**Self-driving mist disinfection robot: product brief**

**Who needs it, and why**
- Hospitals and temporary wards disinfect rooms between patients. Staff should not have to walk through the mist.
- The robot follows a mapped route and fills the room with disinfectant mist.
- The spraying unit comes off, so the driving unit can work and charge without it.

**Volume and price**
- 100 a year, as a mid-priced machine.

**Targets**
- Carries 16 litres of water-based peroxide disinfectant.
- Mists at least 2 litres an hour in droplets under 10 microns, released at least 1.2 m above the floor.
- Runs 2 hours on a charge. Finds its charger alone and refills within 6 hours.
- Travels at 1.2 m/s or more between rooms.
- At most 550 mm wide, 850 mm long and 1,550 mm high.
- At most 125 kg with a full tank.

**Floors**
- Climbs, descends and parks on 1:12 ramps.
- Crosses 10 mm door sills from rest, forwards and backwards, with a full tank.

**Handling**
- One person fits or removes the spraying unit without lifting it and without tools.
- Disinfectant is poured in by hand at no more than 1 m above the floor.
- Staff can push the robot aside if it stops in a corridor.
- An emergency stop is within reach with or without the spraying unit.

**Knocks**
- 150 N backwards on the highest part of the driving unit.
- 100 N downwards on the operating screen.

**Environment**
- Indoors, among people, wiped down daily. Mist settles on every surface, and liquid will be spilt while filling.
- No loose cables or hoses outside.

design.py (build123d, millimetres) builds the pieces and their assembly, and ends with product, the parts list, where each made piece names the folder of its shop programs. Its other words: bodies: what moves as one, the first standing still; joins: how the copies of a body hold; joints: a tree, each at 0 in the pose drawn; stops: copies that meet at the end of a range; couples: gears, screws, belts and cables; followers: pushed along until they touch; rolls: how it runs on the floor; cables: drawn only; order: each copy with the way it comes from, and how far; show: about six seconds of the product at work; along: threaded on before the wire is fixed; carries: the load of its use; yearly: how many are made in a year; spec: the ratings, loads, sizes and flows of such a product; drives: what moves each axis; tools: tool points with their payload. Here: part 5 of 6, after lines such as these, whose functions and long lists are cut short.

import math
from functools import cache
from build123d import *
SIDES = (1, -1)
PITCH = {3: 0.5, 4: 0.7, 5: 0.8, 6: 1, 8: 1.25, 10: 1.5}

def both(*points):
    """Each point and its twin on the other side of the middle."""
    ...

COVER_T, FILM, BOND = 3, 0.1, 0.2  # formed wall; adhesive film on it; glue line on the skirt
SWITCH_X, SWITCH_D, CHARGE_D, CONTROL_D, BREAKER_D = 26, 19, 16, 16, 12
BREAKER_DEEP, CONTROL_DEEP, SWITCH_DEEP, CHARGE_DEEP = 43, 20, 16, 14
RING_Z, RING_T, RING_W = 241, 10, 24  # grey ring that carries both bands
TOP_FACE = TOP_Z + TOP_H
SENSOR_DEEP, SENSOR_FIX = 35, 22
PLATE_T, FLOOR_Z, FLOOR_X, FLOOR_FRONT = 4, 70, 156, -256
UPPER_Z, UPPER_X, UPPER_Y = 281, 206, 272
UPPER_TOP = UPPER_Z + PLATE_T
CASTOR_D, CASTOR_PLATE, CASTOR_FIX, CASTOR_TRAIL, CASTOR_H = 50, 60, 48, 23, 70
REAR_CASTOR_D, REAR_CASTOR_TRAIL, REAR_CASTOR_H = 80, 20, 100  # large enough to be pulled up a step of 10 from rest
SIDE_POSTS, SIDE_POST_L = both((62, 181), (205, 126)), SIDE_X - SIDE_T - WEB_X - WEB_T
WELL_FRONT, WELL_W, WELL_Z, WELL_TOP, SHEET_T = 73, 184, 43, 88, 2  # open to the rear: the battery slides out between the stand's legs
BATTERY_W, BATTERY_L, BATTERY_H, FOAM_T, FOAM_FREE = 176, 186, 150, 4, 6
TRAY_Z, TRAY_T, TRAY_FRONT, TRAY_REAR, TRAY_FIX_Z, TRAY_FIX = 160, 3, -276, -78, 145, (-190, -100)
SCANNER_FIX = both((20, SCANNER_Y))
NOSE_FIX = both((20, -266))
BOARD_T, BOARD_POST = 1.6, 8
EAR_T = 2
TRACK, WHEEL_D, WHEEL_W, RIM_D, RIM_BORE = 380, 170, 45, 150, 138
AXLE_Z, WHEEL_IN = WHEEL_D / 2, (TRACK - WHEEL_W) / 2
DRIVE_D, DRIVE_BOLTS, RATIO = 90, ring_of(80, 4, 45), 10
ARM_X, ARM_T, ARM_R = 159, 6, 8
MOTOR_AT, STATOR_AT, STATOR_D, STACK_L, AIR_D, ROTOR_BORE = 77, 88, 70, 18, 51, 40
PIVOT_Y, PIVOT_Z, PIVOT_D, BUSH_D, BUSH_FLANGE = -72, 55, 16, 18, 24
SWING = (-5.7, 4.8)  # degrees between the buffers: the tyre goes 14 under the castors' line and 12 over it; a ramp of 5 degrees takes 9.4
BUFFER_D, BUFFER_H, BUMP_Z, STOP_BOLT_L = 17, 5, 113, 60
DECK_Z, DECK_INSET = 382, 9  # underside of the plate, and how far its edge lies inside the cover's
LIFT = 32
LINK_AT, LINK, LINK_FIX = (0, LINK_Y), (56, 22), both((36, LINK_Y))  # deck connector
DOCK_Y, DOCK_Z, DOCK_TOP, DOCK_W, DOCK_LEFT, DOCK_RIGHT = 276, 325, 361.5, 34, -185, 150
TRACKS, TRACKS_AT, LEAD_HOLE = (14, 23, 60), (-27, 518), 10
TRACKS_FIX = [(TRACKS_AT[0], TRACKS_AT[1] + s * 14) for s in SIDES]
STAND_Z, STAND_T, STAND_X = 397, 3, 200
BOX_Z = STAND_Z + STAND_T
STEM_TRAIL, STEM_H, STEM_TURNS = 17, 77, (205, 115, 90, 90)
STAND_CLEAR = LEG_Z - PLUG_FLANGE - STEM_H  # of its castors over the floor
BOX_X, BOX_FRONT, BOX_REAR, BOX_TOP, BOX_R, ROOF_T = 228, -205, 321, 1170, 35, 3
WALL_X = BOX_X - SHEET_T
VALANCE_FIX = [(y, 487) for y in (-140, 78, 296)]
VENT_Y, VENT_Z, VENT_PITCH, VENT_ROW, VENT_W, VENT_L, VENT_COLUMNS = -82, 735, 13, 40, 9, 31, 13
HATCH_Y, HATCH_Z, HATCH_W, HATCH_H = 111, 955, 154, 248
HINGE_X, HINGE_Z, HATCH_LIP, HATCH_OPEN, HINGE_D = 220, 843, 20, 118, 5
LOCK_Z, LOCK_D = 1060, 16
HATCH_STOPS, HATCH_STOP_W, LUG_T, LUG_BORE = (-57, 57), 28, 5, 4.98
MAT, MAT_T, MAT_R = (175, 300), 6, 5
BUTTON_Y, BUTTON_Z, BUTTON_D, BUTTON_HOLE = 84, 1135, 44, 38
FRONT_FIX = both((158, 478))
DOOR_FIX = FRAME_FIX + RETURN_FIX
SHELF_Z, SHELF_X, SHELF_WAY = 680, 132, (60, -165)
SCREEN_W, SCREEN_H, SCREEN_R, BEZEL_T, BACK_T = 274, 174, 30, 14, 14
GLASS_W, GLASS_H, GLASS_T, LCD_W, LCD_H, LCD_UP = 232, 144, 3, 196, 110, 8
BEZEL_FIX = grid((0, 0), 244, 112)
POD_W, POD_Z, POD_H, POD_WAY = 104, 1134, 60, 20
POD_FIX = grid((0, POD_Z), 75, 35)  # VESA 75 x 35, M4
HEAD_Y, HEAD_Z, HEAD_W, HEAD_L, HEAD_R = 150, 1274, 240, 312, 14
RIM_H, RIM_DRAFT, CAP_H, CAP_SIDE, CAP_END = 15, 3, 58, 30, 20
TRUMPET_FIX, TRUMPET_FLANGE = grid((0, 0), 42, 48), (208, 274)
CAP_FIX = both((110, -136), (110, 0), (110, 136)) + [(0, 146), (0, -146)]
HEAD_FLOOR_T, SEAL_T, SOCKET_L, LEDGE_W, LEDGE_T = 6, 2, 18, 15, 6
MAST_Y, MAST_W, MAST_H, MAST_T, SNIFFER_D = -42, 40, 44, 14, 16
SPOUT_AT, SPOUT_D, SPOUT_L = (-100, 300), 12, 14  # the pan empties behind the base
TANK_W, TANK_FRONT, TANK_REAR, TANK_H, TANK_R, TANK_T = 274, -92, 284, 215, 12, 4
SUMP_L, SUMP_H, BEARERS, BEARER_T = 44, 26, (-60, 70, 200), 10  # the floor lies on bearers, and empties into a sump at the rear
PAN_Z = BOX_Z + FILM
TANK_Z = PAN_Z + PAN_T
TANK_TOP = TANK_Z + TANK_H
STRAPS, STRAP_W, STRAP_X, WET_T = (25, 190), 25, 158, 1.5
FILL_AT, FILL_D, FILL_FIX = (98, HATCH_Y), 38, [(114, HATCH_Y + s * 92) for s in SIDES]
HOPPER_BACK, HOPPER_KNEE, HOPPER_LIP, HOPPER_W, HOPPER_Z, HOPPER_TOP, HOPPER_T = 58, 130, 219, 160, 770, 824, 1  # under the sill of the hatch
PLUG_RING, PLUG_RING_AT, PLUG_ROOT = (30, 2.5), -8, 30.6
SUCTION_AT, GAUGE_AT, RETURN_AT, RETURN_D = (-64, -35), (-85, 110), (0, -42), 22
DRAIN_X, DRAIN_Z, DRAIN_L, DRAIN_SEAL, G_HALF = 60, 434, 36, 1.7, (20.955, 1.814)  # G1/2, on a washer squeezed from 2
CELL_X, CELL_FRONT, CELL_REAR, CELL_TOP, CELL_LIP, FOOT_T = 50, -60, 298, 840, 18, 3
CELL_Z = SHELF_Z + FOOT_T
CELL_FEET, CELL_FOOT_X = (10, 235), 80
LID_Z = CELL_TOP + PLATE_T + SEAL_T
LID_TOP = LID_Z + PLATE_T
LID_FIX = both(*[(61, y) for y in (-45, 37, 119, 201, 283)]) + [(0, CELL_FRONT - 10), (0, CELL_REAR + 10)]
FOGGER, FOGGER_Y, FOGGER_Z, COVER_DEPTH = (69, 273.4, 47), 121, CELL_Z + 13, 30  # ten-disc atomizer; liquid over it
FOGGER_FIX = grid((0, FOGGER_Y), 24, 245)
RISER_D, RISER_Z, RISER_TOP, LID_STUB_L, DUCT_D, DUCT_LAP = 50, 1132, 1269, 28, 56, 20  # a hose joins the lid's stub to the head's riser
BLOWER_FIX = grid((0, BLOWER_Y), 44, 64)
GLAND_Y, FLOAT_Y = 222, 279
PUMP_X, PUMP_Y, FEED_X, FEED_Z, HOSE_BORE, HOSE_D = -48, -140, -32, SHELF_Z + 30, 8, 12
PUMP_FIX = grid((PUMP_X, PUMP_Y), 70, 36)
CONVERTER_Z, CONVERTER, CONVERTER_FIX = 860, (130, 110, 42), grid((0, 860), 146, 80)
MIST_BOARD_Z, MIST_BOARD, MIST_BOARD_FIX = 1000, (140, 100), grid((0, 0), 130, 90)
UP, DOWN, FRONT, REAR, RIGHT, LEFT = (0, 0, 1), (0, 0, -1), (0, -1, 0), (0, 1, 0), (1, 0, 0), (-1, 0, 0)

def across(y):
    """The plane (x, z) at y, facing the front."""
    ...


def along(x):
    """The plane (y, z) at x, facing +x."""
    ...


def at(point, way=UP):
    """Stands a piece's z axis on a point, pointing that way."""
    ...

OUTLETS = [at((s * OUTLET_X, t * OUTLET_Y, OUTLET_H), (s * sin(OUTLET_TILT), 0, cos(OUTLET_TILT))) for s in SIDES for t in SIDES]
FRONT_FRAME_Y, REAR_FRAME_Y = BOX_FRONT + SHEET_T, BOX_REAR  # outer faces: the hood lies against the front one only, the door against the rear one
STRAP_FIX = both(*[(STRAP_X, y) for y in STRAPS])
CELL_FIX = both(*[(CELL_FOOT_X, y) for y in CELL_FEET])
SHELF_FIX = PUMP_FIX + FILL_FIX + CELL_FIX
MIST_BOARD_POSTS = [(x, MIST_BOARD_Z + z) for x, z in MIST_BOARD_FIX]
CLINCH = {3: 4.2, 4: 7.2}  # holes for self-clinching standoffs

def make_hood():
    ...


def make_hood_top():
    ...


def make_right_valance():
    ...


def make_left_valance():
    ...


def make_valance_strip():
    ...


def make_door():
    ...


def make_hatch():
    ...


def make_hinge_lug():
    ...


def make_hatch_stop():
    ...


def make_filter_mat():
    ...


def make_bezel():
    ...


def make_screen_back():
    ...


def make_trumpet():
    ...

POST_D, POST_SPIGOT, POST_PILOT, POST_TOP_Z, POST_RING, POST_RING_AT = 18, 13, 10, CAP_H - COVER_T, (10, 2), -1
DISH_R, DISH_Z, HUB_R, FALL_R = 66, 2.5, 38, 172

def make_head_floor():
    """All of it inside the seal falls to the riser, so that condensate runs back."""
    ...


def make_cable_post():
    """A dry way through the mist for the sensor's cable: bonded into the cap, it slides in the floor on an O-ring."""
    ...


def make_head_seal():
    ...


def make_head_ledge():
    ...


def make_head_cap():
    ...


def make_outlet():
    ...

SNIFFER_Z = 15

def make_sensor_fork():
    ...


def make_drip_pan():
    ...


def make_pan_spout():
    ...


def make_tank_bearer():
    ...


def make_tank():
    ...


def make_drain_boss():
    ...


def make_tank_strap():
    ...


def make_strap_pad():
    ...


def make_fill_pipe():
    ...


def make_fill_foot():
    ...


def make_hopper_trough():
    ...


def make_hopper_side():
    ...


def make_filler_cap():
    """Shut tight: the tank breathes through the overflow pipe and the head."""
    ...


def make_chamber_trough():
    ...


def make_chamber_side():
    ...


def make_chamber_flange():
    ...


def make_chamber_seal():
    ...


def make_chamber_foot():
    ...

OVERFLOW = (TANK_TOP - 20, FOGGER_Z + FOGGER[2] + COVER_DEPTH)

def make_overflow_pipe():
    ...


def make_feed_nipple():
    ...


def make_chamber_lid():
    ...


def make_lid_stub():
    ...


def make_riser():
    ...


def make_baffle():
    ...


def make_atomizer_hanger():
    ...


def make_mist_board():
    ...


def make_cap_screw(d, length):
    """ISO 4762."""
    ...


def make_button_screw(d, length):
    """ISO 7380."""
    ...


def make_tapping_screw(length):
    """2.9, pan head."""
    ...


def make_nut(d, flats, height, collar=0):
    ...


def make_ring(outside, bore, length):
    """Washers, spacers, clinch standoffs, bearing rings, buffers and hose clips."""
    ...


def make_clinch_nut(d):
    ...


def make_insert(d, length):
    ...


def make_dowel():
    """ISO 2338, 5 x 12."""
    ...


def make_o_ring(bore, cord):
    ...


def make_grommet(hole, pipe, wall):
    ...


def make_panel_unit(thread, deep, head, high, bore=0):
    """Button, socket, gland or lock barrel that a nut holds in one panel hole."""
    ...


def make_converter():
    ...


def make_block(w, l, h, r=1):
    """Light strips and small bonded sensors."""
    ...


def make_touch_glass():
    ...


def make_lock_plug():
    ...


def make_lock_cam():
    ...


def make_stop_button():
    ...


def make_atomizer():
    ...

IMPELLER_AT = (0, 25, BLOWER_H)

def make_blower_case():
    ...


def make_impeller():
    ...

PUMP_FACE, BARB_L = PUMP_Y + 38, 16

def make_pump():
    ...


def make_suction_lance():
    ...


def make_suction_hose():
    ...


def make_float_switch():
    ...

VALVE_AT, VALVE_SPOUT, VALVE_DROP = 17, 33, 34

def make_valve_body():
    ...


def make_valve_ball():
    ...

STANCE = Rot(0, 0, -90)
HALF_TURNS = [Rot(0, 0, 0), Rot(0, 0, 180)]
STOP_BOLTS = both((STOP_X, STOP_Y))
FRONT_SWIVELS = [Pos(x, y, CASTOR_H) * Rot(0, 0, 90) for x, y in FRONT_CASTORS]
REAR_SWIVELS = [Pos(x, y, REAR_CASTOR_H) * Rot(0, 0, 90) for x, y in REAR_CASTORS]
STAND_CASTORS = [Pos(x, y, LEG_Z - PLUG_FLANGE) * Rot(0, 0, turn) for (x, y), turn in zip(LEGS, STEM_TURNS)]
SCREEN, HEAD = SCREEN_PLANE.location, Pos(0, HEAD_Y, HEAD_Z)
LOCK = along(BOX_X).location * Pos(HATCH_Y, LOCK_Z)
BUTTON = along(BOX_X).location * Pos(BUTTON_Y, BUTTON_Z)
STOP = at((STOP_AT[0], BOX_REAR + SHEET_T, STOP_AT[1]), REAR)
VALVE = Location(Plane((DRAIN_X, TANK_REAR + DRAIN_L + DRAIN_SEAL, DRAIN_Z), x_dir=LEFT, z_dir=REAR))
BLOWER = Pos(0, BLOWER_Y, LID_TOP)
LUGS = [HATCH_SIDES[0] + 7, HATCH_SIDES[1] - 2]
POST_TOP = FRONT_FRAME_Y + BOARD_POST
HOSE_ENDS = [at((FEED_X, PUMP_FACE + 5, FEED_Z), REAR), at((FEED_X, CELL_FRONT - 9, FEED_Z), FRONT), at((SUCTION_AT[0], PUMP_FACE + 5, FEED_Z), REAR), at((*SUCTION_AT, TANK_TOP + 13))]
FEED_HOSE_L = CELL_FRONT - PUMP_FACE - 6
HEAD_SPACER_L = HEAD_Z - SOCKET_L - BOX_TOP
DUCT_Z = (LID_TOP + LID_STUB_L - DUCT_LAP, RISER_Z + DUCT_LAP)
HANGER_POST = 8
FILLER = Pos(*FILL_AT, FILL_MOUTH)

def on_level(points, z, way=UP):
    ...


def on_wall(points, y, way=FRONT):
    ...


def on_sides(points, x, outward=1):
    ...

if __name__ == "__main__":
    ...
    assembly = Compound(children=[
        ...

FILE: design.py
        *[STANCE * p * make_button_screw(3, 6) for p in on_level(LINK_FIX, BOX_Z + EAR_T)],  # Module plug screw
        # Mist system
        STANCE * Pos(0, 0, PAN_Z) * make_drip_pan(),  # Drip pan-1
        STANCE * Pos(*SPOUT_AT, TANK_Z - SPOUT_L) * make_pan_spout(),  # Pan spout-1
        *[STANCE * across(y + BEARER_T / 2).location * Pos(0, TANK_Z + SUMP_H / 2) * make_tank_bearer() for y in BEARERS],  # Tank bearer
        STANCE * Pos(0, 0, TANK_Z) * make_tank(),  # Tank-1
        *[STANCE * Pos(0, y, BOX_Z) * make_tank_strap() for y in STRAPS],  # Tank strap
        *[STANCE * p * make_button_screw(5, 8) for p in on_level(STRAP_FIX, BOX_Z + WET_T)],  # Strap screw
        *[STANCE * p * make_clinch_nut(5) for p in on_level(STRAP_FIX, STAND_Z, DOWN)],  # Strap nut
        *[STANCE * Pos(0, y, TANK_TOP + FOAM_T - FOAM_FREE) * make_strap_pad() for y in STRAPS],  # Strap pad
        STANCE * at((DRAIN_X, TANK_REAR, DRAIN_Z), REAR) * make_drain_boss(),  # Drain boss-1
        STANCE * VALVE * Pos(0, 0, -DRAIN_SEAL) * make_ring(26, 21.2, 2),  # Drain washer-1
        STANCE * VALVE * make_valve_body(),  # Drain valve body-1
        STANCE * VALVE * make_valve_ball(),  # Drain valve ball-1
        *[STANCE * p * make_grommet(RETURN_D + 8, RETURN_D, TANK_T) for p in on_level([RETURN_AT, SUCTION_AT, GAUGE_AT], TANK_TOP)],  # Tank grommet
        STANCE * Pos(*FILL_AT, TANK_TOP) * make_grommet(FILL_D + 8, FILL_D, TANK_T),  # Fill grommet-1
        STANCE * Pos(*FILL_AT) * make_fill_pipe(),  # Fill pipe-1
        STANCE * Pos(0, 0, SHELF_Z) * make_fill_foot(),  # Fill foot-1
        STANCE * make_hopper_trough(),  # Hopper trough-1
        *[STANCE * Pos(0, HATCH_Y + y) * make_hopper_side() for y in (HOPPER_W / 2 + HOPPER_T, -HOPPER_W / 2)],  # Hopper side
        STANCE * FILLER * make_filler_cap(),  # Filler cap-1
        STANCE * FILLER * Pos(0, 0, PLUG_RING_AT) * make_o_ring(*PLUG_RING),  # Filler O ring-1
        STANCE * Pos(*SUCTION_AT, TANK_TOP) * make_suction_lance(),  # Suction lance-1
        STANCE * Pos(*GAUGE_AT, TANK_TOP + 3) * make_panel_unit(RETURN_D, 16, 30, 14),  # Level sensor-1
        STANCE * Pos(PUMP_X, PUMP_Y, SHELF_Z) * make_pump(),  # Pump-1
        *[STANCE * p * make_button_screw(4, 8) for p in on_level(PUMP_FIX + FILL_FIX, CELL_Z) + on_level(CELL_FIX, CELL_Z + 1)],  # Shelf screw
        *[STANCE * p * make_ring(12, 4.3, 1) for p in on_level(CELL_FIX, CELL_Z)],  # Foot washer
        STANCE * make_suction_hose(),  # Suction hose-1
        STANCE * at((FEED_X, PUMP_FACE + 1, FEED_Z), REAR) * make_ring(HOSE_D, HOSE_BORE, FEED_HOSE_L),  # Feed hose-1
        *[STANCE * p * make_ring(HOSE_D + 1, HOSE_D - 0.4, 6) for p in HOSE_ENDS],  # Hose clip
        STANCE * make_chamber_trough(),  # Chamber trough-1
        *[STANCE * Pos(x, 0) * make_chamber_side() for x in (CELL_X, -CELL_X - WET_T)],  # Chamber side
        STANCE * Pos(0, 0, CELL_TOP) * make_chamber_flange(),  # Chamber flange-1
        *[STANCE * Pos(0, y, SHELF_Z) * make_chamber_foot() for y in CELL_FEET],  # Chamber foot
        STANCE * Pos(*RETURN_AT, OVERFLOW[0]) * make_overflow_pipe(),  # Overflow pipe-1
        STANCE * at((FEED_X, CELL_FRONT, FEED_Z), FRONT) * make_feed_nipple(),  # Feed nipple-1
        STANCE * Pos(0, 0, CELL_TOP + PLATE_T) * make_chamber_seal(),  # Chamber seal-1
        *[STANCE * p * make_ring(7, 4.3, SEAL_T) for p in on_level(LID_FIX, CELL_TOP + PLATE_T)],  # Seal stop
        STANCE * Pos(0, 0, LID_Z) * make_chamber_lid(),  # Chamber lid-1
        *[STANCE * p * make_button_screw(4, 10) for p in on_level(LID_FIX, LID_TOP)],  # Lid screw
        STANCE * Pos(0, HEAD_Y, LID_TOP) * make_lid_stub(),  # Lid stub-1
        STANCE * Pos(0, HEAD_Y, DUCT_Z[0]) * make_ring(DUCT_D, RISER_D - 0.3, DUCT_Z[1] - DUCT_Z[0]),  # Mist hose-1
        *[STANCE * Pos(0, HEAD_Y, z) * make_ring(DUCT_D + 1, DUCT_D - 0.4, 9) for z in (DUCT_Z[0] + 5, DUCT_Z[1] - 14)],  # Mist hose clip
        STANCE * Pos(0, HEAD_Y, RISER_Z) * make_riser(),  # Riser-1
        STANCE * make_baffle(),  # Baffle-1
        *[STANCE * Pos(0, FOGGER_Y) * turn * make_atomizer_hanger() for turn in HALF_TURNS],  # Atomizer hanger
        STANCE * Pos(0, FOGGER_Y, FOGGER_Z) * make_atomizer(),  # Atomizer-1
        *[STANCE * p * make_button_screw(4, 8) for p in on_level(FOGGER_FIX, FOGGER_Z - SHEET_T, DOWN)],  # Atomizer screw
        STANCE * Pos(0, GLAND_Y, LID_TOP) * make_panel_unit(12, 8, 17, 20, 6),  # Gland-1
        STANCE * Pos(0, GLAND_Y, LID_Z - 4) * make_nut(12, 15, 4),  # Gland nut-1
        STANCE * Pos(0, FLOAT_Y, LID_Z) * make_float_switch(),  # Float switch-1
        STANCE * Pos(0, FLOAT_Y, LID_TOP) * make_nut(8, 13, 4),  # Float switch nut-1
        STANCE * BLOWER * make_blower_case(),  # Blower case-1
        STANCE * BLOWER * at(IMPELLER_AT, RIGHT) * make_impeller(),  # Impeller-1
        *[STANCE * p * make_button_screw(4, 8) for p in on_level(BLOWER_FIX, LID_TOP + 3)],  # Blower screw
        # Module electrics
        *[STANCE * p * make_ring(CLINCH[4] - 0.05, 4, BOARD_POST) for p in on_wall(CONVERTER_FIX, FRONT_FRAME_Y, REAR)],  # Converter standoff
        STANCE * Location(Plane((0, POST_TOP, CONVERTER_Z), x_dir=LEFT, z_dir=REAR)) * make_converter(),  # Converter-1
        *[STANCE * p * make_button_screw(4, 8) for p in on_wall(CONVERTER_FIX, POST_TOP + EAR_T, REAR)],  # Converter screw
        *[STANCE * p * make_ring(CLINCH[3], 3, BOARD_POST) for p in on_wall(MIST_BOARD_POSTS, FRONT_FRAME_Y, REAR)],  # Board standoff
        STANCE * Location(Plane((0, POST_TOP, MIST_BOARD_Z), x_dir=LEFT, z_dir=REAR)) * make_mist_board(),  # Mist board-1
        *[STANCE * p * make_button_screw(3, 6) for p in on_wall(MIST_BOARD_POSTS, POST_TOP + BOARD_T, REAR)],  # Mist board screw
        # Box
        STANCE * make_hood(),  # Hood-1

        STANCE * Pos(0, 0, BOX_TOP - ROOF_T) * make_hood_top(),  # Hood top-1
        *[STANCE * Pos(x, 0) * make_valance_strip() for x in (WALL_X - TRAY_T, -WALL_X)],  # Valance strip
        STANCE * make_right_valance(),  # Right valance-1
        STANCE * make_left_valance(),  # Left valance-1
        *[STANCE * p * make_button_screw(4, 8) for p in on_sides(VALANCE_FIX, BOX_X)],  # Valance screw
        *[STANCE * p * make_clinch_nut(4) for p in on_sides(VALANCE_FIX, WALL_X - TRAY_T, -1)],  # Valance nut
        *[STANCE * p * make_button_screw(4, 8) for p in on_wall(FRONT_FIX, BOX_FRONT)],  # Front screw
        *[STANCE * along(x).location * Pos(VENT_Y + 1, VENT_Z) * make_filter_mat() for x in (WALL_X - MAT_T, -WALL_X)],  # Filter mat
        STANCE * make_hatch(),  # Hatch-1
        *[STANCE * across(y).location * Pos(HINGE_X, HINGE_Z) * make_hinge_lug() for y in LUGS],  # Hinge lug
        *[STANCE * along(WALL_X - TRAY_T).location * Pos(HATCH_Y + y, HATCH_Z + HATCH_H / 2 + 7) * make_hatch_stop() for y in HATCH_STOPS],  # Hatch stop
        *[STANCE * at((HINGE_X, y, HINGE_Z), FRONT) * make_dowel() for y in (LUGS[0], LUGS[1] + 7)],  # Hinge pin
        STANCE * LOCK * make_panel_unit(LOCK_D, 14, 20, 3, 10),  # Lock barrel-1
        STANCE * LOCK * Pos(0, 0, -SHEET_T - 3) * make_nut(LOCK_D, 19, 3),  # Lock nut-1
        STANCE * LOCK * make_lock_plug(),  # Lock plug-1
        STANCE * LOCK * make_lock_cam(),  # Lock cam-1
        STANCE * BUTTON * make_panel_unit(BUTTON_HOLE, 18, BUTTON_D, 3),  # Start button-1
        STANCE * BUTTON * Pos(0, 0, -SHEET_T - 4) * make_nut(BUTTON_HOLE, 43, 4),  # Start button nut-1
        STANCE * Pos(0, BOX_REAR) * make_door(),  # Door-1
        *[STANCE * p * make_button_screw(4, 10) for p in on_wall(DOOR_FIX, BOX_REAR + SHEET_T, REAR)],  # Door screw
        STANCE * STOP * make_stop_button(),  # Stop button-1
        STANCE * STOP * Pos(0, 0, -SHEET_T - 6) * make_ring(29, 22, 6),  # Stop button nut-1
        # Screen
        STANCE * SCREEN * make_screen_back(),  # Screen back-1
        STANCE * SCREEN * make_bezel(),  # Screen bezel-1
        STANCE * SCREEN * make_touch_glass(),  # Touch panel-1
        STANCE * SCREEN * Pos(0, LCD_UP, -2) * make_block(LCD_W, LCD_H, 2, 0),  # Display-1
        *[STANCE * SCREEN * at((x, y, -BEZEL_T - 4), DOWN) * make_tapping_screw(13) for x, y in BEZEL_FIX],  # Bezel screw
        *[STANCE * p * make_insert(4, 6) for p in on_wall(POD_FIX, BOX_FRONT, REAR)],  # Pod insert
        *[STANCE * p * make_button_screw(4, 8) for p in on_wall(POD_FIX, BOX_FRONT + SHEET_T, REAR)],  # Pod screw
        STANCE * at((0, BOX_FRONT, POD_Z), FRONT) * make_grommet(POD_WAY, 13, SHEET_T),  # Pod grommet-1
        # Mist head
        *[STANCE * Pos(x, HEAD_Y + y, BOX_TOP) * make_ring(8, 4.3, HEAD_SPACER_L) for x, y in TRUMPET_FIX],  # Head spacer
        STANCE * Pos(0, HEAD_Y, BOX_TOP) * make_trumpet(),  # Trumpet-1
        *[STANCE * HEAD * at((x, y, -SOCKET_L), DOWN) * make_insert(4, 6) for x, y in TRUMPET_FIX],  # Head insert
        *[STANCE * at((x, HEAD_Y + y, BOX_TOP - ROOF_T), DOWN) * make_cap_screw(4, 100) for x, y in TRUMPET_FIX],  # Head screw
        STANCE * HEAD * make_head_floor(),  # Head floor-1
        STANCE * HEAD * Pos(0, MAST_Y) * make_cable_post(),  # Cable post-1
        STANCE * HEAD * Pos(0, MAST_Y, POST_RING_AT) * make_o_ring(*POST_RING),  # Post O ring-1
        STANCE * HEAD * Pos(0, 0, -3) * make_ring(2 * DISH_R + 16, 2 * DISH_R + 4, 3),  # Glow ring-1
        STANCE * HEAD * Pos(0, 0, HEAD_FLOOR_T) * make_head_seal(),  # Head seal-1
        STANCE * HEAD * Pos(0, 0, HEAD_FLOOR_T + SEAL_T) * make_head_ledge(),  # Head ledge-1
        STANCE * HEAD * make_head_cap(),  # Head cap-1
        *[STANCE * HEAD * at((x, y, 0), DOWN) * make_tapping_screw(16) for x, y in CAP_FIX],  # Cap screw
        *[STANCE * HEAD * p * make_outlet() for p in OUTLETS],  # Outlet
        STANCE * HEAD * Pos(0, MAST_Y, CAP_H + FILM) * make_sensor_fork(),  # Sensor fork-1
        STANCE * HEAD * at((0, MAST_Y + MAST_T / 2, CAP_H + FILM + SNIFFER_Z), FRONT) * make_panel_unit(SNIFFER_D, 0.6, SNIFFER_D + 0.1, MAST_T + 2),  # Gas sensor-1
    ])


# ======================================================================== Product


def turned(v):
    """A place or direction of the robot's own frame, as the robot stands."""
    return [round(c, 6) + 0 for c in (STANCE * Pos(*v)).position]


def n(name, count=1, start=0):
    """So many copies of a piece, from the one after start."""
    return [f"{name}-{start + k + 1}" for k in range(count)]


def one(*names, k=0):
    return [f"{name}-{k + 1}" for name in names]


def share(name, each, k):
    """The copies that belong to the kth of several like units."""
    return n(name, each, each * k)


def made(material, finish, *names, **more):
    return {name: {"folder": name.lower().replace(" ", "_"), "material": material, "finish": finish, **more} for name in names}


def standard(size, *names, **more):
    return {name: {"bought": size, **more} for name in names}


def unit(name, material, finish, grams, *threads, **more):
    return {"bought": name, "material": material, "finish": finish, "grams": grams, **({"threads": list(threads)} if threads else {}), **more}


def thread(male, d, z0, z1, point=(0, 0), pitch=None):
    return {"male": male, "d": d, "pitch": pitch or PITCH[d], "from": [*point, z0], "to": [*point, z1]}


def standoff(d, length, stud, material="brass"):
    name = f"male-female hexagon standoff M{d} x {length} + {stud}"
    return unit(name, material, "nickel", round(d * d * length / 60, 1), thread(True, d, 0, -stud), thread(False, d, length, max(length - 12, 2)))


def in_panel(piece, name, finish, grams, nut_grams, d, pitch, deep, nut_h, material="stainless steel 304"):
    """A unit for one panel hole, and its nut."""
    return {piece: unit(name, material, finish, grams, thread(True, d, 0, -deep, pitch=pitch)),
            f"{piece} nut": unit(name, material, "nickel", nut_grams, thread(False, d, 0, nut_h, pitch=pitch))}


WHITE, BLACK, GREY, STEEL, WET = "white paint", "black paint", "#5a5a5c paint", "mild steel S235", "stainless steel 316"
ALLOY, SHEET_ALLOY, INOX = "aluminium 6061-T6", "aluminium 5052-H32", {"material": "stainless steel 316", "finish": "stainless steel"}
CASTOR = "low plate swivel castor 50 x 20, height 70, trail 23, 50 kg"
REAR_CASTOR = "low plate swivel castor 80 x 22, height 100, trail 20, 70 kg"
STEM_CASTOR = "swivel castor, stem 50 x 18, M10 x 15, trail 17, 40 kg"
REDUCER = "planetary reducer 90 x 30, 10:1, 20 N m, keyed hollow output 14"
MOTOR = "frameless brushless motor kit 70 x 18, bore 40, 24 V winding, 1.25 N m at 12 A, Hall sensors"
BRAKE = "power-off holding brake 56 x 29, 1 N m, 24 V 8 W, D bore 8"
ENCODER = "magnetic kit encoder 38 x 14, bore 8, 4096 steps, 5 V"
ACTUATOR = "electric linear actuator 24 V 3 A, 1500 N, 10 mm/s, stroke 32, self-locking, end switches, Hall feedback, hand drive for a 6 mm hexagon key"
PANEL = "touch panel computer 9 inch, 24 V 8 W"
CAM_LOCK = "cam lock 16 x 14, cranked cam 34, with key"
BALL_VALVE = "mini ball valve G1/2 with spout, PP with FKM seals, T handle"
FAN = "centrifugal blower 97 x 33 with brushless motor, 24 V 18 W, 50 m3/h, four wires: PWM input and tacho, IP55"
SENSOR_THREADS = [thread(False, 3, 0, 7, p) for p in both((SENSOR_FIX, 0))]
BREAKER_AMPS = {"Control breaker": 10, "Drive breaker": 25, "Module breaker": 20}

pieces = {
    **made(STEEL, BLACK, "Floor", threads=[thread(False, 8, 0, PLATE_T, p) for p in STOP_BOLTS]),
    **made(STEEL, BLACK, "Floor rib", "Web", "Battery well", "Tail plate", "Castor seat", "Bridge", "Clevis", "Clevis foot", "Upper plate", "Deck plate", "Deck rib", "Deck beam", "Spine"),
    **made(STEEL, "zinc steel", "Right swing arm", "Left swing arm", "Castor pad", "Pivot pin"),
    **made("stainless steel 304", "stainless steel", "Dock channel", "Dock rail", "Dock hook"),
    **made(STEEL, WHITE, "Stand plate", "Left rail", "Right rail", "Guard bar", "Ladder tube", "Rung", "Leg plug", "Dock stud", "Front frame", "Rear frame", "Shelf"),
    **made(SHEET_ALLOY, WHITE, "Hood", "Hood top", "Valance strip", "Right valance", "Left valance", "Hatch", "Hinge lug", "Hatch stop", "Door"),
    **made(SHEET_ALLOY, "aluminium", "Battery clamp", "Electronics tray", "Scanner hanger", "Right side frame", "Left side frame"),
    **made(ALLOY, "aluminium", "Pivot block", "Bearing housing", "Bearing spacer", "Inner spacer", "Rim", "Motor housing"),
    **made("steel C45", "blackened steel", "Wheel shaft", "Rotor shaft", "End shield"),
    **made("stainless steel 303", "stainless steel", "Locating pin"),
    **made("brass C360", "nickel", "Charging contact"),
    **made("ABS", "white plastic", "Right skirt", "Left skirt", "Front skirt", "Rear skirt", "Skirt rib", "Seam tongue", "Top cover", "Head cap", "Head ledge", "Cable post", "Drip pan", "Pan spout", "Tank bearer"),
    **made("ABS", "black plastic", "Deck cover", "Top panel", "Service lid"),
    **made("ABS", "#77787c plastic", "Band ring"),
    # The black and grey panes pass infrared; those over the cameras are smoked
    **made("acrylic", "black plastic", "Front black band", "Rear black band", "Dark corner", "Spot window", "Depth window", "Slot window", "Visor", "Brow window"),
    **made("acrylic", "#0a6cf5 plastic", "End light band", "Side light band"),
    **made("acrylic", "#2a86e0 plastic", "Eye ring"),
    **made("acrylic", "#555557 plastic", "Nose window"),
    **made("resin", "#ffe23c plastic", "Right corner lens", "Left corner lens"),
    **made("PA12", WHITE, "Neck", "Camera head", "Screen back", "Head floor", "Stop pocket"),
    **made("PA12", GREY, "Corner pad", "Screen bezel"),
    **made("PA12", BLACK, "Switch pocket", "Service pocket", "Sensor fork", "Lead sleeve"),
    **made("PA12", "white plastic", "Skirt peg", "Nose bracket", "Contact block"),
    **made("acrylic", "#3448b0 plastic", "Trumpet"),
    **made(WET, "stainless steel", "Tank strap", "Fill pipe", "Fill foot", "Hopper trough", "Hopper side", "Chamber trough", "Chamber side", "Chamber flange", "Chamber foot", "Overflow pipe"),
    **made(WET, "stainless steel", "Feed nipple", "Chamber lid", "Lid stub", "Riser", "Baffle", "Atomizer hanger", "Outlet"),
    **made("HDPE", "#e8e6dc plastic", "Tank", "Drain boss"),
    **made("HDPE", "blue plastic", "Filler cap"),
    **made("foam", "#b04030 foam", "Chamber seal", "Head seal"),  # closed-cell silicone sponge
    **made("foam", "#303030 foam", "Filter mat", "Battery pad", "Strap pad"),
    **made("FR4", "green", "Power board", "Mist board"),
    **standard("ISO7380 M3x6", "Power board screw", "Mist board screw", "Driver screw", "Deck socket screw", "Module plug screw"),
    **standard("ISO7380 M3x8", "Scanner screw", "Scanner post screw", "Tracks screw"),
    **standard("ISO7380 M3x10", "Sensor screw"),
    **standard("ISO7380 M4x8", "Floor screw", "Hanger screw", "Relay screw", "Pocket screw", "Converter screw", "Pod screw"),
    **standard("ISO7380 M4x10", "Battery clamp screw", "Contact block screw"),
    **standard("ISO7380 M4x8", "Shelf screw", "Atomizer screw", "Blower screw", "Valance screw", "Front screw", **INOX),
    **standard("ISO7380 M4x10", "Neck screw", "Lid screw", "Door screw", "Skirt screw", **INOX),
    **standard("ISO7380 M4x12", "Camera head screw"),
    **standard("ISO7380 M4x12", "Top screw", finish="blackened steel"),
    **standard("ISO7380 M4x16", "Ring screw"),
    **standard("ISO7380 M4x16", "Hook screw", **INOX),
    **standard("ISO7380 M5x8", "Strap screw", **INOX),
    **standard("ISO7380 M5x10", "Upper plate screw", "Tray screw"),
    **standard("ISO7380 M5x16", "Nose screw"),
    **standard("ISO7380 M6x10", "Castor screw", "Clevis screw"),
    **standard("ISO7380 M6x12", "Pin screw", "Side frame screw"),
    **standard("ISO7380 M6x12", "Dock screw", **INOX),
    **standard("ISO7380 M8x20", "Rod screw"),
    **standard("ISO4762 M3x40", "Brake screw"),
    **standard("ISO4762 M4x10", "Spine screw"),
    **standard("ISO4762 M4x12", "Guide screw"),
    **standard("ISO4762 M4x16", "Shield screw"),
    **standard("ISO4762 M4x100", "Head screw"),
    **standard("ISO4762 M5x50", "Drive screw"),
    **standard("ISO4762 M6x20", "Pivot block screw"),
    **standard("TAPPING 2.9x13", "Bezel screw", **INOX),
    **standard("TAPPING 2.9x16", "Cap screw", **INOX),
    **standard("ISO4032 M8", "Stop bolt nut"),
    **standard("ISO4035 M6", "Contact nut", material="brass", finish="nickel"),
    **standard("DIN137 M6", "Contact spring washer"),
    **standard("DIN6799 5", "Clevis clip"),
    **standard("DIN6799 12", "Pivot clip"),
    **standard("ISO2338 5x12", "Hinge pin", **INOX),
    **standard("INSERT M4x6", "Pod insert", "Head insert", "Contact block insert"),
    **standard("CLINCH M4", "Front nut", "Door nut", "Shelf nut", "Valance nut", "Pocket nut", "Relay nut"),
    **standard("CLINCH M5", "Web nut", "Tray nut", "Strap nut"),
    **standard("CLINCH M6", "Post nut", "Cushion nut"),
    **standard("STANDOFF M4x8", "Converter standoff"),
    **standard("STANDOFF M3x8", "Board standoff"),
    **standard("BEARING 6004", "Wheel bearing outer", "Wheel bearing inner"),
    **standard("BEARING 6000", "Rotor bearing outer", "Rotor bearing inner"),
    **standard("ORING 10x2", "Post O ring", material="rubber FKM"),
    **standard("ORING 30x2.5", "Filler O ring", material="rubber FKM"),
    "Board post": standoff(3, BOARD_POST, 6),
    "Scanner post": standoff(3, HANGER_POST, 6),
    "Dock post": standoff(6, DOCK_Z - UPPER_TOP, 8, "stainless steel 304"),
    "Side post": standoff(6, SIDE_POST_L, 8, "steel"),
    "Ring post": standoff(4, UPPER_Z - RING_Z - RING_T, 6),
    "Top post": standoff(4, TOP_FACE - COVER_T - UPPER_TOP, 6),
    "Shaft circlip": unit("shaft circlip DIN 471 20 x 1.2, groove 19 x 1.3", "spring steel", "blackened spring steel", 1.308),
    "Stop bolt": unit(f"hexagon flange bolt DIN6921 M8 x {STOP_BOLT_L}", "steel 8.8", "zinc steel", 32.5, thread(True, 8, 22 - STOP_BOLT_L, -STOP_BOLT_L)),
    "Drain washer": unit("flat FKM sealing washer for G1/2, 26 x 21.2 x 2", "rubber FKM", "black rubber", 0.7),
    "Hub key": unit("parallel key DIN6885 A 6 x 6 x 12", "steel C45", "steel", 3),
    "Reducer key": unit("parallel key DIN6885 A 5 x 5 x 12", "steel C45", "steel", 2),
    "Wheel washer": unit("shaft end washer 30 x 8.4 x 4", "zinc steel", "zinc steel", 20),
    "Wheel screw": unit("button head socket screw M8 x 20 with thread-locking patch, DIN 267-27", "steel 10.9", "blackened steel", 10, thread(True, 8, 0, -20)),
    "Wave spring": unit("wave spring for bearing 6000, 25.5 x 22, free 1.5, 30 N at 0.6", "spring steel", "blackened spring steel", 0.3, flexible=True),
    "Foot washer": unit("large washer ISO7093 M4, 12 x 1, A4", WET, "stainless steel", 0.8),
    "Seal stop": unit("spacer ring 7 x 4.3 x 2, A4", WET, "stainless steel", 0.4),
    "Safety edge": unit("pressure-sensitive safety edge 20 x 18, endless, break contact, trips at 3 mm, 8 mm overtravel, self-adhesive", "rubber EPDM", "black rubber", 280),
    "Safety strip": unit("pressure-sensitive switching strip 10 x 3, endless, break contact, trips at 10 N, self-adhesive", "rubber EPDM", "black rubber", 60),
    "Peg grommet": unit("rubber grommet 10 for a 16 mm hole, 3 mm panel", "rubber EPDM", "black rubber", 2),
    "Lead bush": unit("push-in insulating cable bush 8 for a 10 mm hole, 5 long", "pa6", "black plastic", 0.3),
    "Harness grommet": unit("rubber grommet 22 for a 30 mm hole, 2 mm panel", "rubber EPDM", "black rubber", 5),
    "Tray grommet": unit("rubber grommet 22 for a 30 mm hole, 3 mm panel", "rubber EPDM", "black rubber", 5),
    "Neck grommet": unit("rubber grommet 22 for a 30 mm hole, 4 mm panel", "rubber EPDM", "black rubber", 6),
    "Contact washer": unit("large washer ISO7093 M6, 18 x 1.6", "brass", "nickel", 3),
    "Contact lug": unit("insulated crimp ring terminal M6, 2.5 mm2", "tinned copper", "nickel", 1.5),
    "Clevis pin": unit("grooved clevis pin 6 x 32", "zinc steel", "zinc steel", 8),
    "Head spacer": unit(f"aluminium round spacer M4 x {HEAD_SPACER_L}, plain, outside 8", "aluminium", "aluminium", 8),
    "Pod grommet": unit("rubber grommet 12 for a 20 mm hole, 2 mm panel", "rubber EPDM", "black rubber", 3),
    "Pivot bush": unit("flanged plain bush 16 x 18 x 12, flange 24, plastic", "filled pa6 with solid lubricant", "dark grey plastic", 1.2),
    "Rubber buffer": unit("rubber buffer ring 17 x 8.4 x 5", "rubber NR", "black rubber", 1),
    "Cushion": unit("rubber buffer 30 x 8, stud M6 x 12", "rubber NR", "black rubber", 15, thread(True, 6, 0, -12)),
    "Tyre": unit("polyurethane tread 170 x 45, 85 Shore A, cast and bonded on the rim by a wheel maker", "polyurethane rubber", "#404040 rubber", 268),
    "Castor plate": unit(CASTOR, "zinc steel", "zinc steel", 86),
    "Castor fork": unit(CASTOR, "zinc steel", "zinc steel", 93),
    "Castor wheel": unit(CASTOR, "rubber", "grey", 33),
    "Rear castor plate": unit(REAR_CASTOR, "zinc steel", "zinc steel", 86),
    "Rear castor fork": unit(REAR_CASTOR, "zinc steel", "zinc steel", 110),
    "Rear castor wheel": unit(REAR_CASTOR, "rubber", "grey", 100),
    "Stand castor head": unit(STEM_CASTOR, "zinc steel", "zinc steel", 37, thread(True, 10, 0, 15)),
    "Stand castor fork": unit(STEM_CASTOR, "zinc steel", "zinc steel", 57),
    "Stand castor wheel": unit(STEM_CASTOR, "rubber", "black rubber", 32),
    "Reducer case": unit(REDUCER, "steel", "steel", 830),
    "Reducer carrier": unit(REDUCER, "steel", "blackened steel", 70),
    "Reducer sun": unit(REDUCER, "steel", "blackened steel", 20),
    "Stator": unit(MOTOR, "laminated silicon steel, copper", "copper", 273),
    "Rotor": unit(MOTOR, "steel ring with neodymium magnets", "nickel", 112),
    "Brake body": unit(BRAKE, STEEL, "zinc steel", 305),
    "Brake disc": unit(BRAKE, "steel hub, disc with linings", "black", 25),
    "Encoder case": unit(ENCODER, "pa6", "black plastic", 22),
    "Encoder ring": unit(ENCODER, "ferrite on aluminium", "dark grey", 14),
    "Actuator body": unit(ACTUATOR, "aluminium", "aluminium", 850),
    "Actuator rod": unit(ACTUATOR, "stainless steel 304", BLACK, 150),
    "Guide bush": unit("linear plain bush 16 x 28 x 70, long, two-hole flange, dry polymer liner", "anodised aluminium", "aluminium", 90),
    "Guide rod": unit("ground stainless shaft 16 h9 x 170, one end tapped M8", WET, "stainless steel", 260, thread(False, 8, 0, -22)),
    "Battery": unit("slide-in LiFePO4 battery pack 25.6 V 35 Ah, with a handle, protection board that trips at 60 A, thermistor and a diode-blocked charge input", "lithium cells in a steel case", "blue plastic", 8000),
    "Battery socket": unit("floating blind-mate drawer connector, keyed, 2 x 75 A + 2 x 15 A", "pbt", "black plastic", 90),
    "Computer": unit("fanless navigation computer 12 V 25 W, CAN, USB, Ethernet, Wi-Fi", "aluminium", "black anodised aluminium", 900),
    "Servo driver": unit("brushless servo driver 24 V, 15 A, 30 A peak, CAN, safe torque off", "aluminium", "black anodised aluminium", 280),
    "Contactor": unit("two-pole DC contactor 50 A, coil 24 V 3 W", "pbt", "black plastic", 160),
    "Module relay": unit("DC power relay 40 A, coil 24 V 1.8 W, flange mount", "pbt", "black plastic", 40),
    "Safety relay": unit("two-channel safety relay 24 V 2 W, force-guided contacts 6 A, monitored reset", "pa6", "yellow plastic", 150),
    "Laser scanner": unit("2D laser scanner 10 m, 270 degrees, 12 V 2 W", "pc", "black plastic", 130, *[thread(False, 3, 0, 7, (x, 0)) for x, _ in SCANNER_FIX]),
    "Drop sensor": unit("time-of-flight floor sensor 5 V, two beams ahead and down", "abs", "black plastic", 30, *[thread(False, 3, 0, 7, (x, 0)) for x, _ in NOSE_FIX]),
    "Inertial unit": unit("nine-axis inertial sensor 5 V, self-adhesive", "aluminium", "red anodised aluminium", 30),
    "Aerial": unit("Wi-Fi aerial 90 x 14, self-adhesive", "abs", "black plastic", 15),
    "Corner lamp": unit("amber LED module 24 V 1 W, self-adhesive", "pc", "yellow plastic", 10),
    "End light strip": unit("blue LED strip in channel 330, 24 V 3 W", "aluminium", "blue plastic", 35),
    "Side light strip": unit("blue LED strip in channel 440, 24 V 4 W", "aluminium", "blue plastic", 45),
    "Glow ring": unit("blue LED ring 148, 24 V 3 W, potted", "pc", "blue plastic", 14),
    "Depth camera": unit("stereo depth camera USB 5 V 2 W", "aluminium", "black plastic", 90, *SENSOR_THREADS),
    "Range sensor": unit("infrared line range sensor 5 V", "abs", "black plastic", 30, *SENSOR_THREADS),
    "Sonar": unit("ultrasonic range sensor 0.25 to 2.5 m, 5 V", "abs", "black plastic", 30, *SENSOR_THREADS),
    "Speaker": unit("boxed USB speaker 36 mm, 5 V 3 W", "abs", "black plastic", 70, *SENSOR_THREADS),
    "Eye camera": unit("USB camera module with microphone and LED ring, 5 V 1 W", "pc", "#10204a plastic", 30),
    "Gas sensor": unit("peroxide gas sensor 16 mm, 5 V, output 0 to 3 V", "abs", "grey plastic", 6),
    "Deck socket": unit("floating spring-pin connector, potted, shrouded socket, pin travel 6, 2 x 25 A + 3 signal", "pbt", "black plastic", 30),
    "Module plug": unit("floating spring-pin connector, potted pad side with a flange gasket, 2 x 25 A + 3 signal", "pbt", "black plastic", 25),
    "Stop wiper": unit("sliding spring-pin connector, potted, 4 x 2 A at 10 x 30, pin travel 6, two shorting contacts that the pins force open", "pbt", "black plastic", 52),
    "Stop tracks": unit("track side of a sliding connector, potted, four gilded tracks 9 x 28 at 10 x 30", "pbt", "black plastic", 28, *[thread(False, 3, 0, 7, (0, z - TRACKS_AT[1])) for _, z in TRACKS_FIX]),
    "Docking sensor": unit("infrared docking receiver 5 V, self-adhesive", "abs", "black plastic", 12),
    **in_panel("Seat switch", "inductive proximity switch M12, 24 V, range 4, NPN, normally open", "nickel", 25, 4, 12, 1, 22, 4),
    **in_panel("Main switch", "latching push switch 19 mm, 24 V 20 A", "stainless steel", 25, 3, SWITCH_D, 1, SWITCH_DEEP, 3),
    **in_panel("Charge socket", "circular socket GX16, 2 pins, 10 A", "nickel", 14, 2.5, CHARGE_D, 1, CHARGE_DEEP, 3),
    **in_panel("Base stop button", "mushroom emergency stop 16 mm, head 30, IP65, turn to release, two break contacts", "red plastic", 22, 1, CONTROL_D, 1, 10, 4, "pa6"),
    **in_panel("Reset button", "push button 16 mm, IP65, 24 V 1 A", "stainless steel", 12, 2.5, CONTROL_D, 1, CONTROL_DEEP, 3),
    **in_panel("Brake release", "key switch 16 mm, IP65, three changeover contacts, break before make, 24 V 2 A", "stainless steel", 16, 2.5, CONTROL_D, 1, CONTROL_DEEP, 3),
    **in_panel("Lift switch", "selector switch 16 mm, IP65, up - off - down, spring return, 24 V 1 A", "black plastic", 14, 2.5, CONTROL_D, 1, CONTROL_DEEP, 3),
    **{piece: unit(f"push-pull thermal circuit breaker {amps} A, 28 V DC", "pbt", "black plastic", 25, thread(True, BREAKER_D, 6, 0, pitch=1)) for piece, amps in BREAKER_AMPS.items()},
    **{f"{piece} nut": unit(f"push-pull thermal circuit breaker {amps} A, 28 V DC", "brass", "nickel", 2, thread(False, BREAKER_D, 0, 3, pitch=1)) for piece, amps in BREAKER_AMPS.items()},
    **in_panel("Start button", "flush push button 44 mm, 24 V 1 A, IP65", "#8a8a8a paint", 45, 8, BUTTON_HOLE, 1.5, 18, 4),
    **in_panel("Stop button", "mushroom emergency stop 22 mm, IP65, turn to release, two break contacts", "red plastic", 56, 2, 22, 1.5, 13, 6, "pa6"),
    **in_panel("Gland", "cable gland M12 with FKM seal, IP68", "grey plastic", 5, 0.3, 12, 1.5, 8, 4, "PP"),
    "Float switch": unit("PP float switch, reed, stem M8 x 110", "PP", "white plastic", 20, thread(True, 8, 0, 12)),
    "Float switch nut": unit("PP float switch, reed, stem M8 x 110", "PP", "white plastic", 1, thread(False, 8, 0, 4)),
    "Lock barrel": unit(CAM_LOCK, "zinc", "chrome", 16, thread(True, LOCK_D, 0, -14, pitch=1)),
    "Lock nut": unit(CAM_LOCK, "zinc steel", "zinc steel", 3, thread(False, LOCK_D, 0, 3, pitch=1)),
    "Lock plug": unit(CAM_LOCK, "brass", "dark grey", 14),
    "Lock cam": unit(CAM_LOCK, "zinc steel", "zinc steel", 10),
    "Touch panel": unit(PANEL, "glass", "black", 420),
    "Display": unit(PANEL, "LCD module", "#d4d8ff plastic", 110),
    "Drain valve body": unit(BALL_VALVE, "PP", "grey plastic", 25, thread(True, G_HALF[0], 0, -12, pitch=G_HALF[1])),
    "Drain valve ball": unit(BALL_VALVE, "PP", "red plastic", 6),
    "Tank grommet": unit("FKM pipe grommet 22 for a 30 mm hole, 4 mm wall", "rubber FKM", "black rubber", 8),
    "Fill grommet": unit("FKM pipe grommet 38 for a 46 mm hole, 4 mm wall", "rubber FKM", "black rubber", 14),
    "Suction lance": unit("PP suction lance 200 with mesh strainer and 8 mm barb", "PP", "white plastic", 25),
    "Level sensor": unit("ultrasonic level sensor 22 mm, 5 V, PVDF face", "PP", "black plastic", 25),
    "Pump": unit("diaphragm pump 24 V 12 W, 1.5 L/min, PP and FKM, 8 mm barbs", "PP", "black plastic", 330),
    "Suction hose": unit("silicone hose 8 x 12", "silicone", "white silicone", 14),
    "Feed hose": unit("silicone hose 8 x 12, short", "silicone", "white silicone", 4),
    "Hose clip": unit("ear clip for 12 mm hose", WET, "stainless steel", 1, flexible=True),  # a steel band, pinched shut once it is on the hose
    "Mist hose": unit("silicone hose 50 x 56", "silicone", "white silicone", 180),
    "Mist hose clip": unit("quick-release band clip 9 wide, for a 56 mm hose", WET, "stainless steel", 12, flexible=True),
    "Atomizer": unit("ultrasonic atomizer, ten 20 mm discs, 1.7 MHz, 48 V 280 W, with dry-run and 50 C cut-outs", WET, "stainless steel", 970,
                     *[thread(False, 4, 0, 8, (x, y - FOGGER_Y)) for x, y in FOGGER_FIX]),
    "Blower case": unit(FAN, "pbt", "black plastic", 150),
    "Impeller": unit(FAN, "pbt", "black plastic", 45),
    "Converter": unit("step-up converter 24 to 48 V, 400 W, potted", "aluminium", "aluminium", 900),
}

HAND = ("right", "left")
ARMS = ("Right swing arm-1", "Left swing arm-1")
LEG_TUBES = one("Left rail", "Guard bar", "Left rail", "Right rail")
MODULE = [
    *one("Stand plate", "Left rail", "Right rail", "Guard bar", "Ladder tube", "Rung", "Front frame", "Rear frame", "Shelf", "Module plug", "Drip pan", "Pan spout", "Tank", "Drain boss"),
    *one("Drain washer", "Drain valve body", "Fill grommet", "Fill pipe", "Fill foot", "Hopper trough", "Filler cap", "Suction lance", "Level sensor", "Pump", "Suction hose", "Feed hose"),
    *one("Chamber trough", "Chamber flange", "Overflow pipe", "Feed nipple", "Chamber seal", "Chamber lid", "Lid stub", "Mist hose", "Riser", "Baffle", "Atomizer", "Gland", "Gland nut"),
    *one("Float switch", "Float switch nut", "Blower case", "Converter", "Mist board", "Hood", "Hood top", "Right valance", "Left valance", "Start button"),
    *one("Start button nut", "Door", "Stop button", "Stop button nut", "Screen back", "Screen bezel", "Touch panel", "Display", "Trumpet", "Head floor"),
    *one("Pod grommet", "Harness grommet", "Filler O ring", "Post O ring", "Glow ring", "Cable post", "Head seal", "Head ledge", "Head cap", "Sensor fork", "Gas sensor", "Stop tracks"),
    *[c for name in ("Module plug screw", "Tank strap", "Chamber side", "Chamber foot", "Atomizer hanger", "Valance strip", "Front screw", "Filter mat", "Hinge lug", "Hinge pin", "Hatch stop", "Strap pad",
                     "Front nut", "Dock stud", "Hopper side", "Mist hose clip", "Tracks screw") for c in n(name, 2)],
    *[c for name in ("Leg plug", "Stand castor head", "Strap screw", "Hose clip", "Atomizer screw", "Blower screw", "Converter standoff", "Converter screw", "Board standoff",
                     "Mist board screw", "Bezel screw", "Pod insert", "Pod screw", "Head insert", "Head spacer", "Head screw", "Outlet", "Strap nut", "Foot washer") for c in n(name, 4)],
    *n("Tank grommet", 3), *n("Shelf screw", len(SHELF_FIX)), *n("Lid screw", len(LID_FIX)), *n("Valance screw", 6), *n("Door screw", len(DOOR_FIX)), *n("Cap screw", len(CAP_FIX)),
    *n("Tank bearer", len(BEARERS)), *n("Shelf nut", len(SHELF_FIX)), *n("Seal stop", len(LID_FIX)), *n("Valance nut", 6), *n("Door nut", len(DOOR_FIX)),
]
# The module rides on the cushions, under the dock's rail and hook. From STAND_CLEAR down it stands on its own castors, the deck sinks on alone, and the module is wheeled off to the left
bodies = {
    "base": one("Floor"),
    "deck": [*one("Deck plate", "Deck cover", "Clevis foot", "Actuator rod", "Deck socket", "Seat switch", "Seat switch nut"), *one("Clevis", "Clevis pin", "Clevis clip", "Lead bush", k=1),
             *n("Guide rod", 4), *n("Rod screw", 4), *n("Cushion", 4), *n("Locating pin", 2), *n("Pin screw", 2), *n("Deck socket screw", 2),
             *n("Deck rib", 2), *n("Deck beam", 2), *n("Cushion nut", 4), *n("Clevis screw", 2), *one("Safety edge", "Safety strip"), *n("Lead sleeve", 2)],
    "module": MODULE,
    "hatch": one("Hatch", "Lock barrel", "Lock nut"),
    "key": one("Lock plug", "Lock cam"),
    "drain": one("Drain valve ball"),
    "impeller": one("Impeller"),
}


def hinge(name, on, point, axis, **more):
    return {"name": name, "type": "hinge", "on": on, "moves": name, "at": turned(point), "axis": turned(axis), **more}


joints = [
    {"name": "lift", "type": "slide", "on": "base", "moves": "deck", "at": [0, 0, DECK_Z], "axis": UP, "range": [-LIFT, 0]},
    {"name": "module", "type": "slide", "on": "base", "moves": "module", "at": [0, 0, STAND_Z], "axis": UP, "range": [-STAND_CLEAR, 0]},
    hinge("key", "hatch", LOCK.position, RIGHT, range=[0, 90], holds_by=one("Lock plug", "Lock barrel")),
    hinge("hatch", "module", (HINGE_X, HATCH_Y, HINGE_Z), REAR, range=[0, HATCH_OPEN], after={"key": 90}, holds_by=one("Lock cam", "Hood")),
    hinge("drain", "module", (VALVE * Pos(0, 0, VALVE_AT)).position, UP, range=[0, 90], holds_by=one("Drain valve ball", "Drain valve body")),
    hinge("impeller", "module", (BLOWER * Pos(IMPELLER_AT)).position, RIGHT),
]
joins, couples, stops, drives = [], [], [], []


def join(kind, first, *others):
    joins.extend([other, first, kind] for other in others)


for k, (side, s) in enumerate(zip(HAND, SIDES)):
    arm, wheel, rotor = f"{side} arm", f"{side} wheel", f"{side} rotor"
    bodies[arm] = [ARMS[k], *one("Castor pad", "Pivot pin", "Pivot clip", "Bearing housing", "Bearing spacer", "Reducer case", "Motor housing", "Stator", "End shield", "Wave spring", "Brake body", "Encoder case", k=k),
                   *share("Wheel bearing outer", 2, k), *share("Rotor bearing outer", 2, k), *share("Drive screw", 4, k), *share("Shield screw", 4, k), *share("Brake screw", 3, k),
                   f"Castor plate-{k + 1}", *share("Castor screw", 4, k)]
    bodies[wheel] = [*one("Wheel shaft", "Inner spacer", "Shaft circlip", "Hub key", "Reducer key", "Rim", "Tyre", "Wheel washer", "Wheel screw", "Reducer carrier", k=k), *share("Wheel bearing inner", 2, k)]
    bodies[rotor] = [*one("Rotor shaft", "Rotor", "Reducer sun", "Brake disc", "Encoder ring", k=k), *share("Rotor bearing inner", 2, k)]
    joints += [hinge(arm, "base", (s * ARM_X, PIVOT_Y, PIVOT_Z), RIGHT, range=list(SWING)),
               hinge(wheel, arm, (s * TRACK / 2, 0, AXLE_Z), RIGHT), hinge(rotor, arm, (s * STATOR_AT, 0, AXLE_Z), RIGHT)]
    couples.append({"follows": rotor, "drive": wheel, "ratio": RATIO, "between": one("Reducer sun", "Reducer carrier", k=k), "unit": True})
    stops += [{"joint": arm, "at": angle, "between": [ARMS[k], f"Rubber buffer-{k + first}"]} for angle, first in zip(SWING, (1, 3))]
    drives.append({"joint": wheel, "by": one("Stator", "Rotor", k=k), "rated": 7, "peak": 15, "speed": 1020, "brake": True})  # the driver's limits, 7.5 and 16 A
    join("press", f"Pivot block-{k + 1}", *share("Pivot bush", 2, k))
    join("press", f"Bearing housing-{k + 1}", *share("Wheel bearing outer", 2, k))
    join("press", f"Wheel shaft-{k + 1}", *share("Wheel bearing inner", 2, k))
    join("press", f"Rotor shaft-{k + 1}", *share("Rotor bearing inner", 2, k))
    join("press", f"Motor housing-{k + 1}", f"Rotor bearing outer-{2 * k + 2}")
    join("weld", ARMS[k], *one("Castor pad", "Pivot pin", k=k))
    join("glue", *one("Rim", "Tyre", k=k))
    join("glue", *one("Motor housing", "Stator", k=k))
    join("glue", *one("Rotor shaft", "Rotor", "Encoder ring", k=k))
    join("glue", f"Stop bolt-{k + 1}", f"Rubber buffer-{k + 3}")
    join("glue", "Floor-1", f"Rubber buffer-{k + 1}")
    join("glue", *one("Eye ring", "Eye camera", k=k))
drives += [{"joint": "lift", "by": one("Actuator body", "Actuator rod"), "rated": 1500, "peak": 1600, "speed": 10, "brake": True},
           {"joint": "impeller", "by": one("Blower case", "Impeller"), "rated": 0.03, "peak": 0.06, "speed": 24000}]
stops += [{"joint": "hatch", "at": 0, "between": one("Hatch", "Hatch stop")}, {"joint": "hatch", "at": HATCH_OPEN, "between": one("Hatch", "Hood")}]

for name, carriers, places, d, trail, height in (("Castor", ("right arm", "left arm"), FRONT_SWIVELS, CASTOR_D, CASTOR_TRAIL, CASTOR_H),
                                                 ("Rear castor", ("base",) * 2, REAR_SWIVELS, REAR_CASTOR_D, REAR_CASTOR_TRAIL, REAR_CASTOR_H),
                                                 ("Stand castor", ("module",) * 4, STAND_CASTORS, CASTOR_D, STEM_TRAIL, STEM_H)):
    for k, (on, place) in enumerate(zip(carriers, places)):
        swivel, roller = f"{name.lower()} swivel {k + 1}", f"{name.lower()} wheel {k + 1}"
        bodies[swivel], bodies[roller] = one(f"{name} fork", k=k), one(f"{name} wheel", k=k)
        joints += [hinge(swivel, on, place.position, UP), hinge(roller, swivel, (place * Pos(trail, 0, d / 2 - height)).position, place.y_axis.direction)]

for k, tube in enumerate(LEG_TUBES):
    join("weld", tube, f"Leg plug-{k + 1}")

# MIG welds in steel, TIG in aluminium and stainless steel; the drain boss is spin-welded
join("weld", "Floor-1", *n("Web", 2), *one("Floor rib", "Battery well", "Tail plate"))
join("weld", "Tail plate-1", "Battery well-1", *n("Castor seat", 2))
for k in range(2):
    join("weld", *one("Web", "Castor seat", k=k))
join("weld", "Bridge-1", *n("Web", 2), "Clevis-1")
join("weld", "Clevis foot-1", "Clevis-2")
join("weld", "Dock channel-1", "Dock rail-1")
join("weld", "Deck plate-1", *n("Deck rib", 2), *n("Deck beam", 2))
for beam in n("Deck beam", 2):
    join("weld", beam, *n("Deck rib", 2))
join("weld", "Stand plate-1", *one("Left rail", "Right rail", "Ladder tube", "Front frame", "Rear frame"), *n("Dock stud", 2))
join("weld", "Left rail-1", *one("Guard bar", "Rung"))
join("weld", "Ladder tube-1", *one("Guard bar", "Rung"))
join("weld", "Shelf-1", *one("Front frame", "Rear frame"))
join("weld", "Hood-1", "Hood top-1", *n("Valance strip", 2), *n("Hinge lug", 2), *n("Hatch stop", 2))
join("weld", "Chamber trough-1", *n("Chamber side", 2), *n("Chamber foot", 2), *one("Chamber flange", "Overflow pipe", "Feed nipple"))
join("weld", "Chamber flange-1", *n("Chamber side", 2))
join("weld", "Fill pipe-1", *one("Fill foot", "Hopper trough"))
join("weld", "Hopper trough-1", *n("Hopper side", 2))
join("weld", "Chamber lid-1", *one("Lid stub", "Baffle"), *n("Atomizer hanger", 2))
join("weld", "Tank-1", "Drain boss-1")
join("glue", "Right skirt-1", *n("Corner pad", 4)[::2], *share("Skirt peg", 2, 0), *one("Switch pocket", "Stop pocket"))
join("glue", "Left skirt-1", *n("Corner pad", 4)[1::2], *share("Skirt peg", 2, 1), *n("Service pocket", 2))
join("glue", "Front skirt-1", *one("Nose window", "Skirt rib"), *n("Nose bracket", 2), *n("Seam tongue", 2))
join("glue", "Rear skirt-1", "Skirt rib-2")
join("glue", "Tail plate-1", "Docking sensor-1")
join("glue", "Band ring-1", *one("Front black band", "Rear black band"), *n("Dark corner", 4),
     *[c for name in ("End light band", "Side light band", "End light strip", "Side light strip", "Corner lamp") for c in n(name, 2)])
join("glue", "Front black band-1", *one("Right corner lens", "Left corner lens"))
join("glue", "Top cover-1", *n("Spot window", 2))
join("glue", "Neck-1", *one("Depth window", "Slot window"))
join("glue", "Camera head-1", *one("Visor", "Brow window"))
join("glue", "Visor-1", *n("Eye ring", 2))
join("glue", "Bridge-1", "Inertial unit-1")
join("glue", "Upper plate-1", "Aerial-1")
join("glue", "Battery clamp-1", "Battery pad-1")
join("glue", "Deck plate-1", "Safety edge-1", *n("Lead sleeve", 2))
join("glue", "Deck cover-1", "Safety strip-1")
join("glue", "Stand plate-1", "Drip pan-1")
join("glue", "Drip pan-1", "Pan spout-1", *n("Tank bearer", len(BEARERS)))
join("glue", "Hood-1", *n("Filter mat", 2))
join("glue", "Touch panel-1", *one("Screen bezel", "Display"))
join("glue", "Head floor-1", *one("Trumpet", "Glow ring", "Riser"))
join("glue", "Head cap-1", *n("Outlet", 4), *one("Head ledge", "Sensor fork", "Cable post"))
join("glue", "Sensor fork-1", "Gas sensor-1")
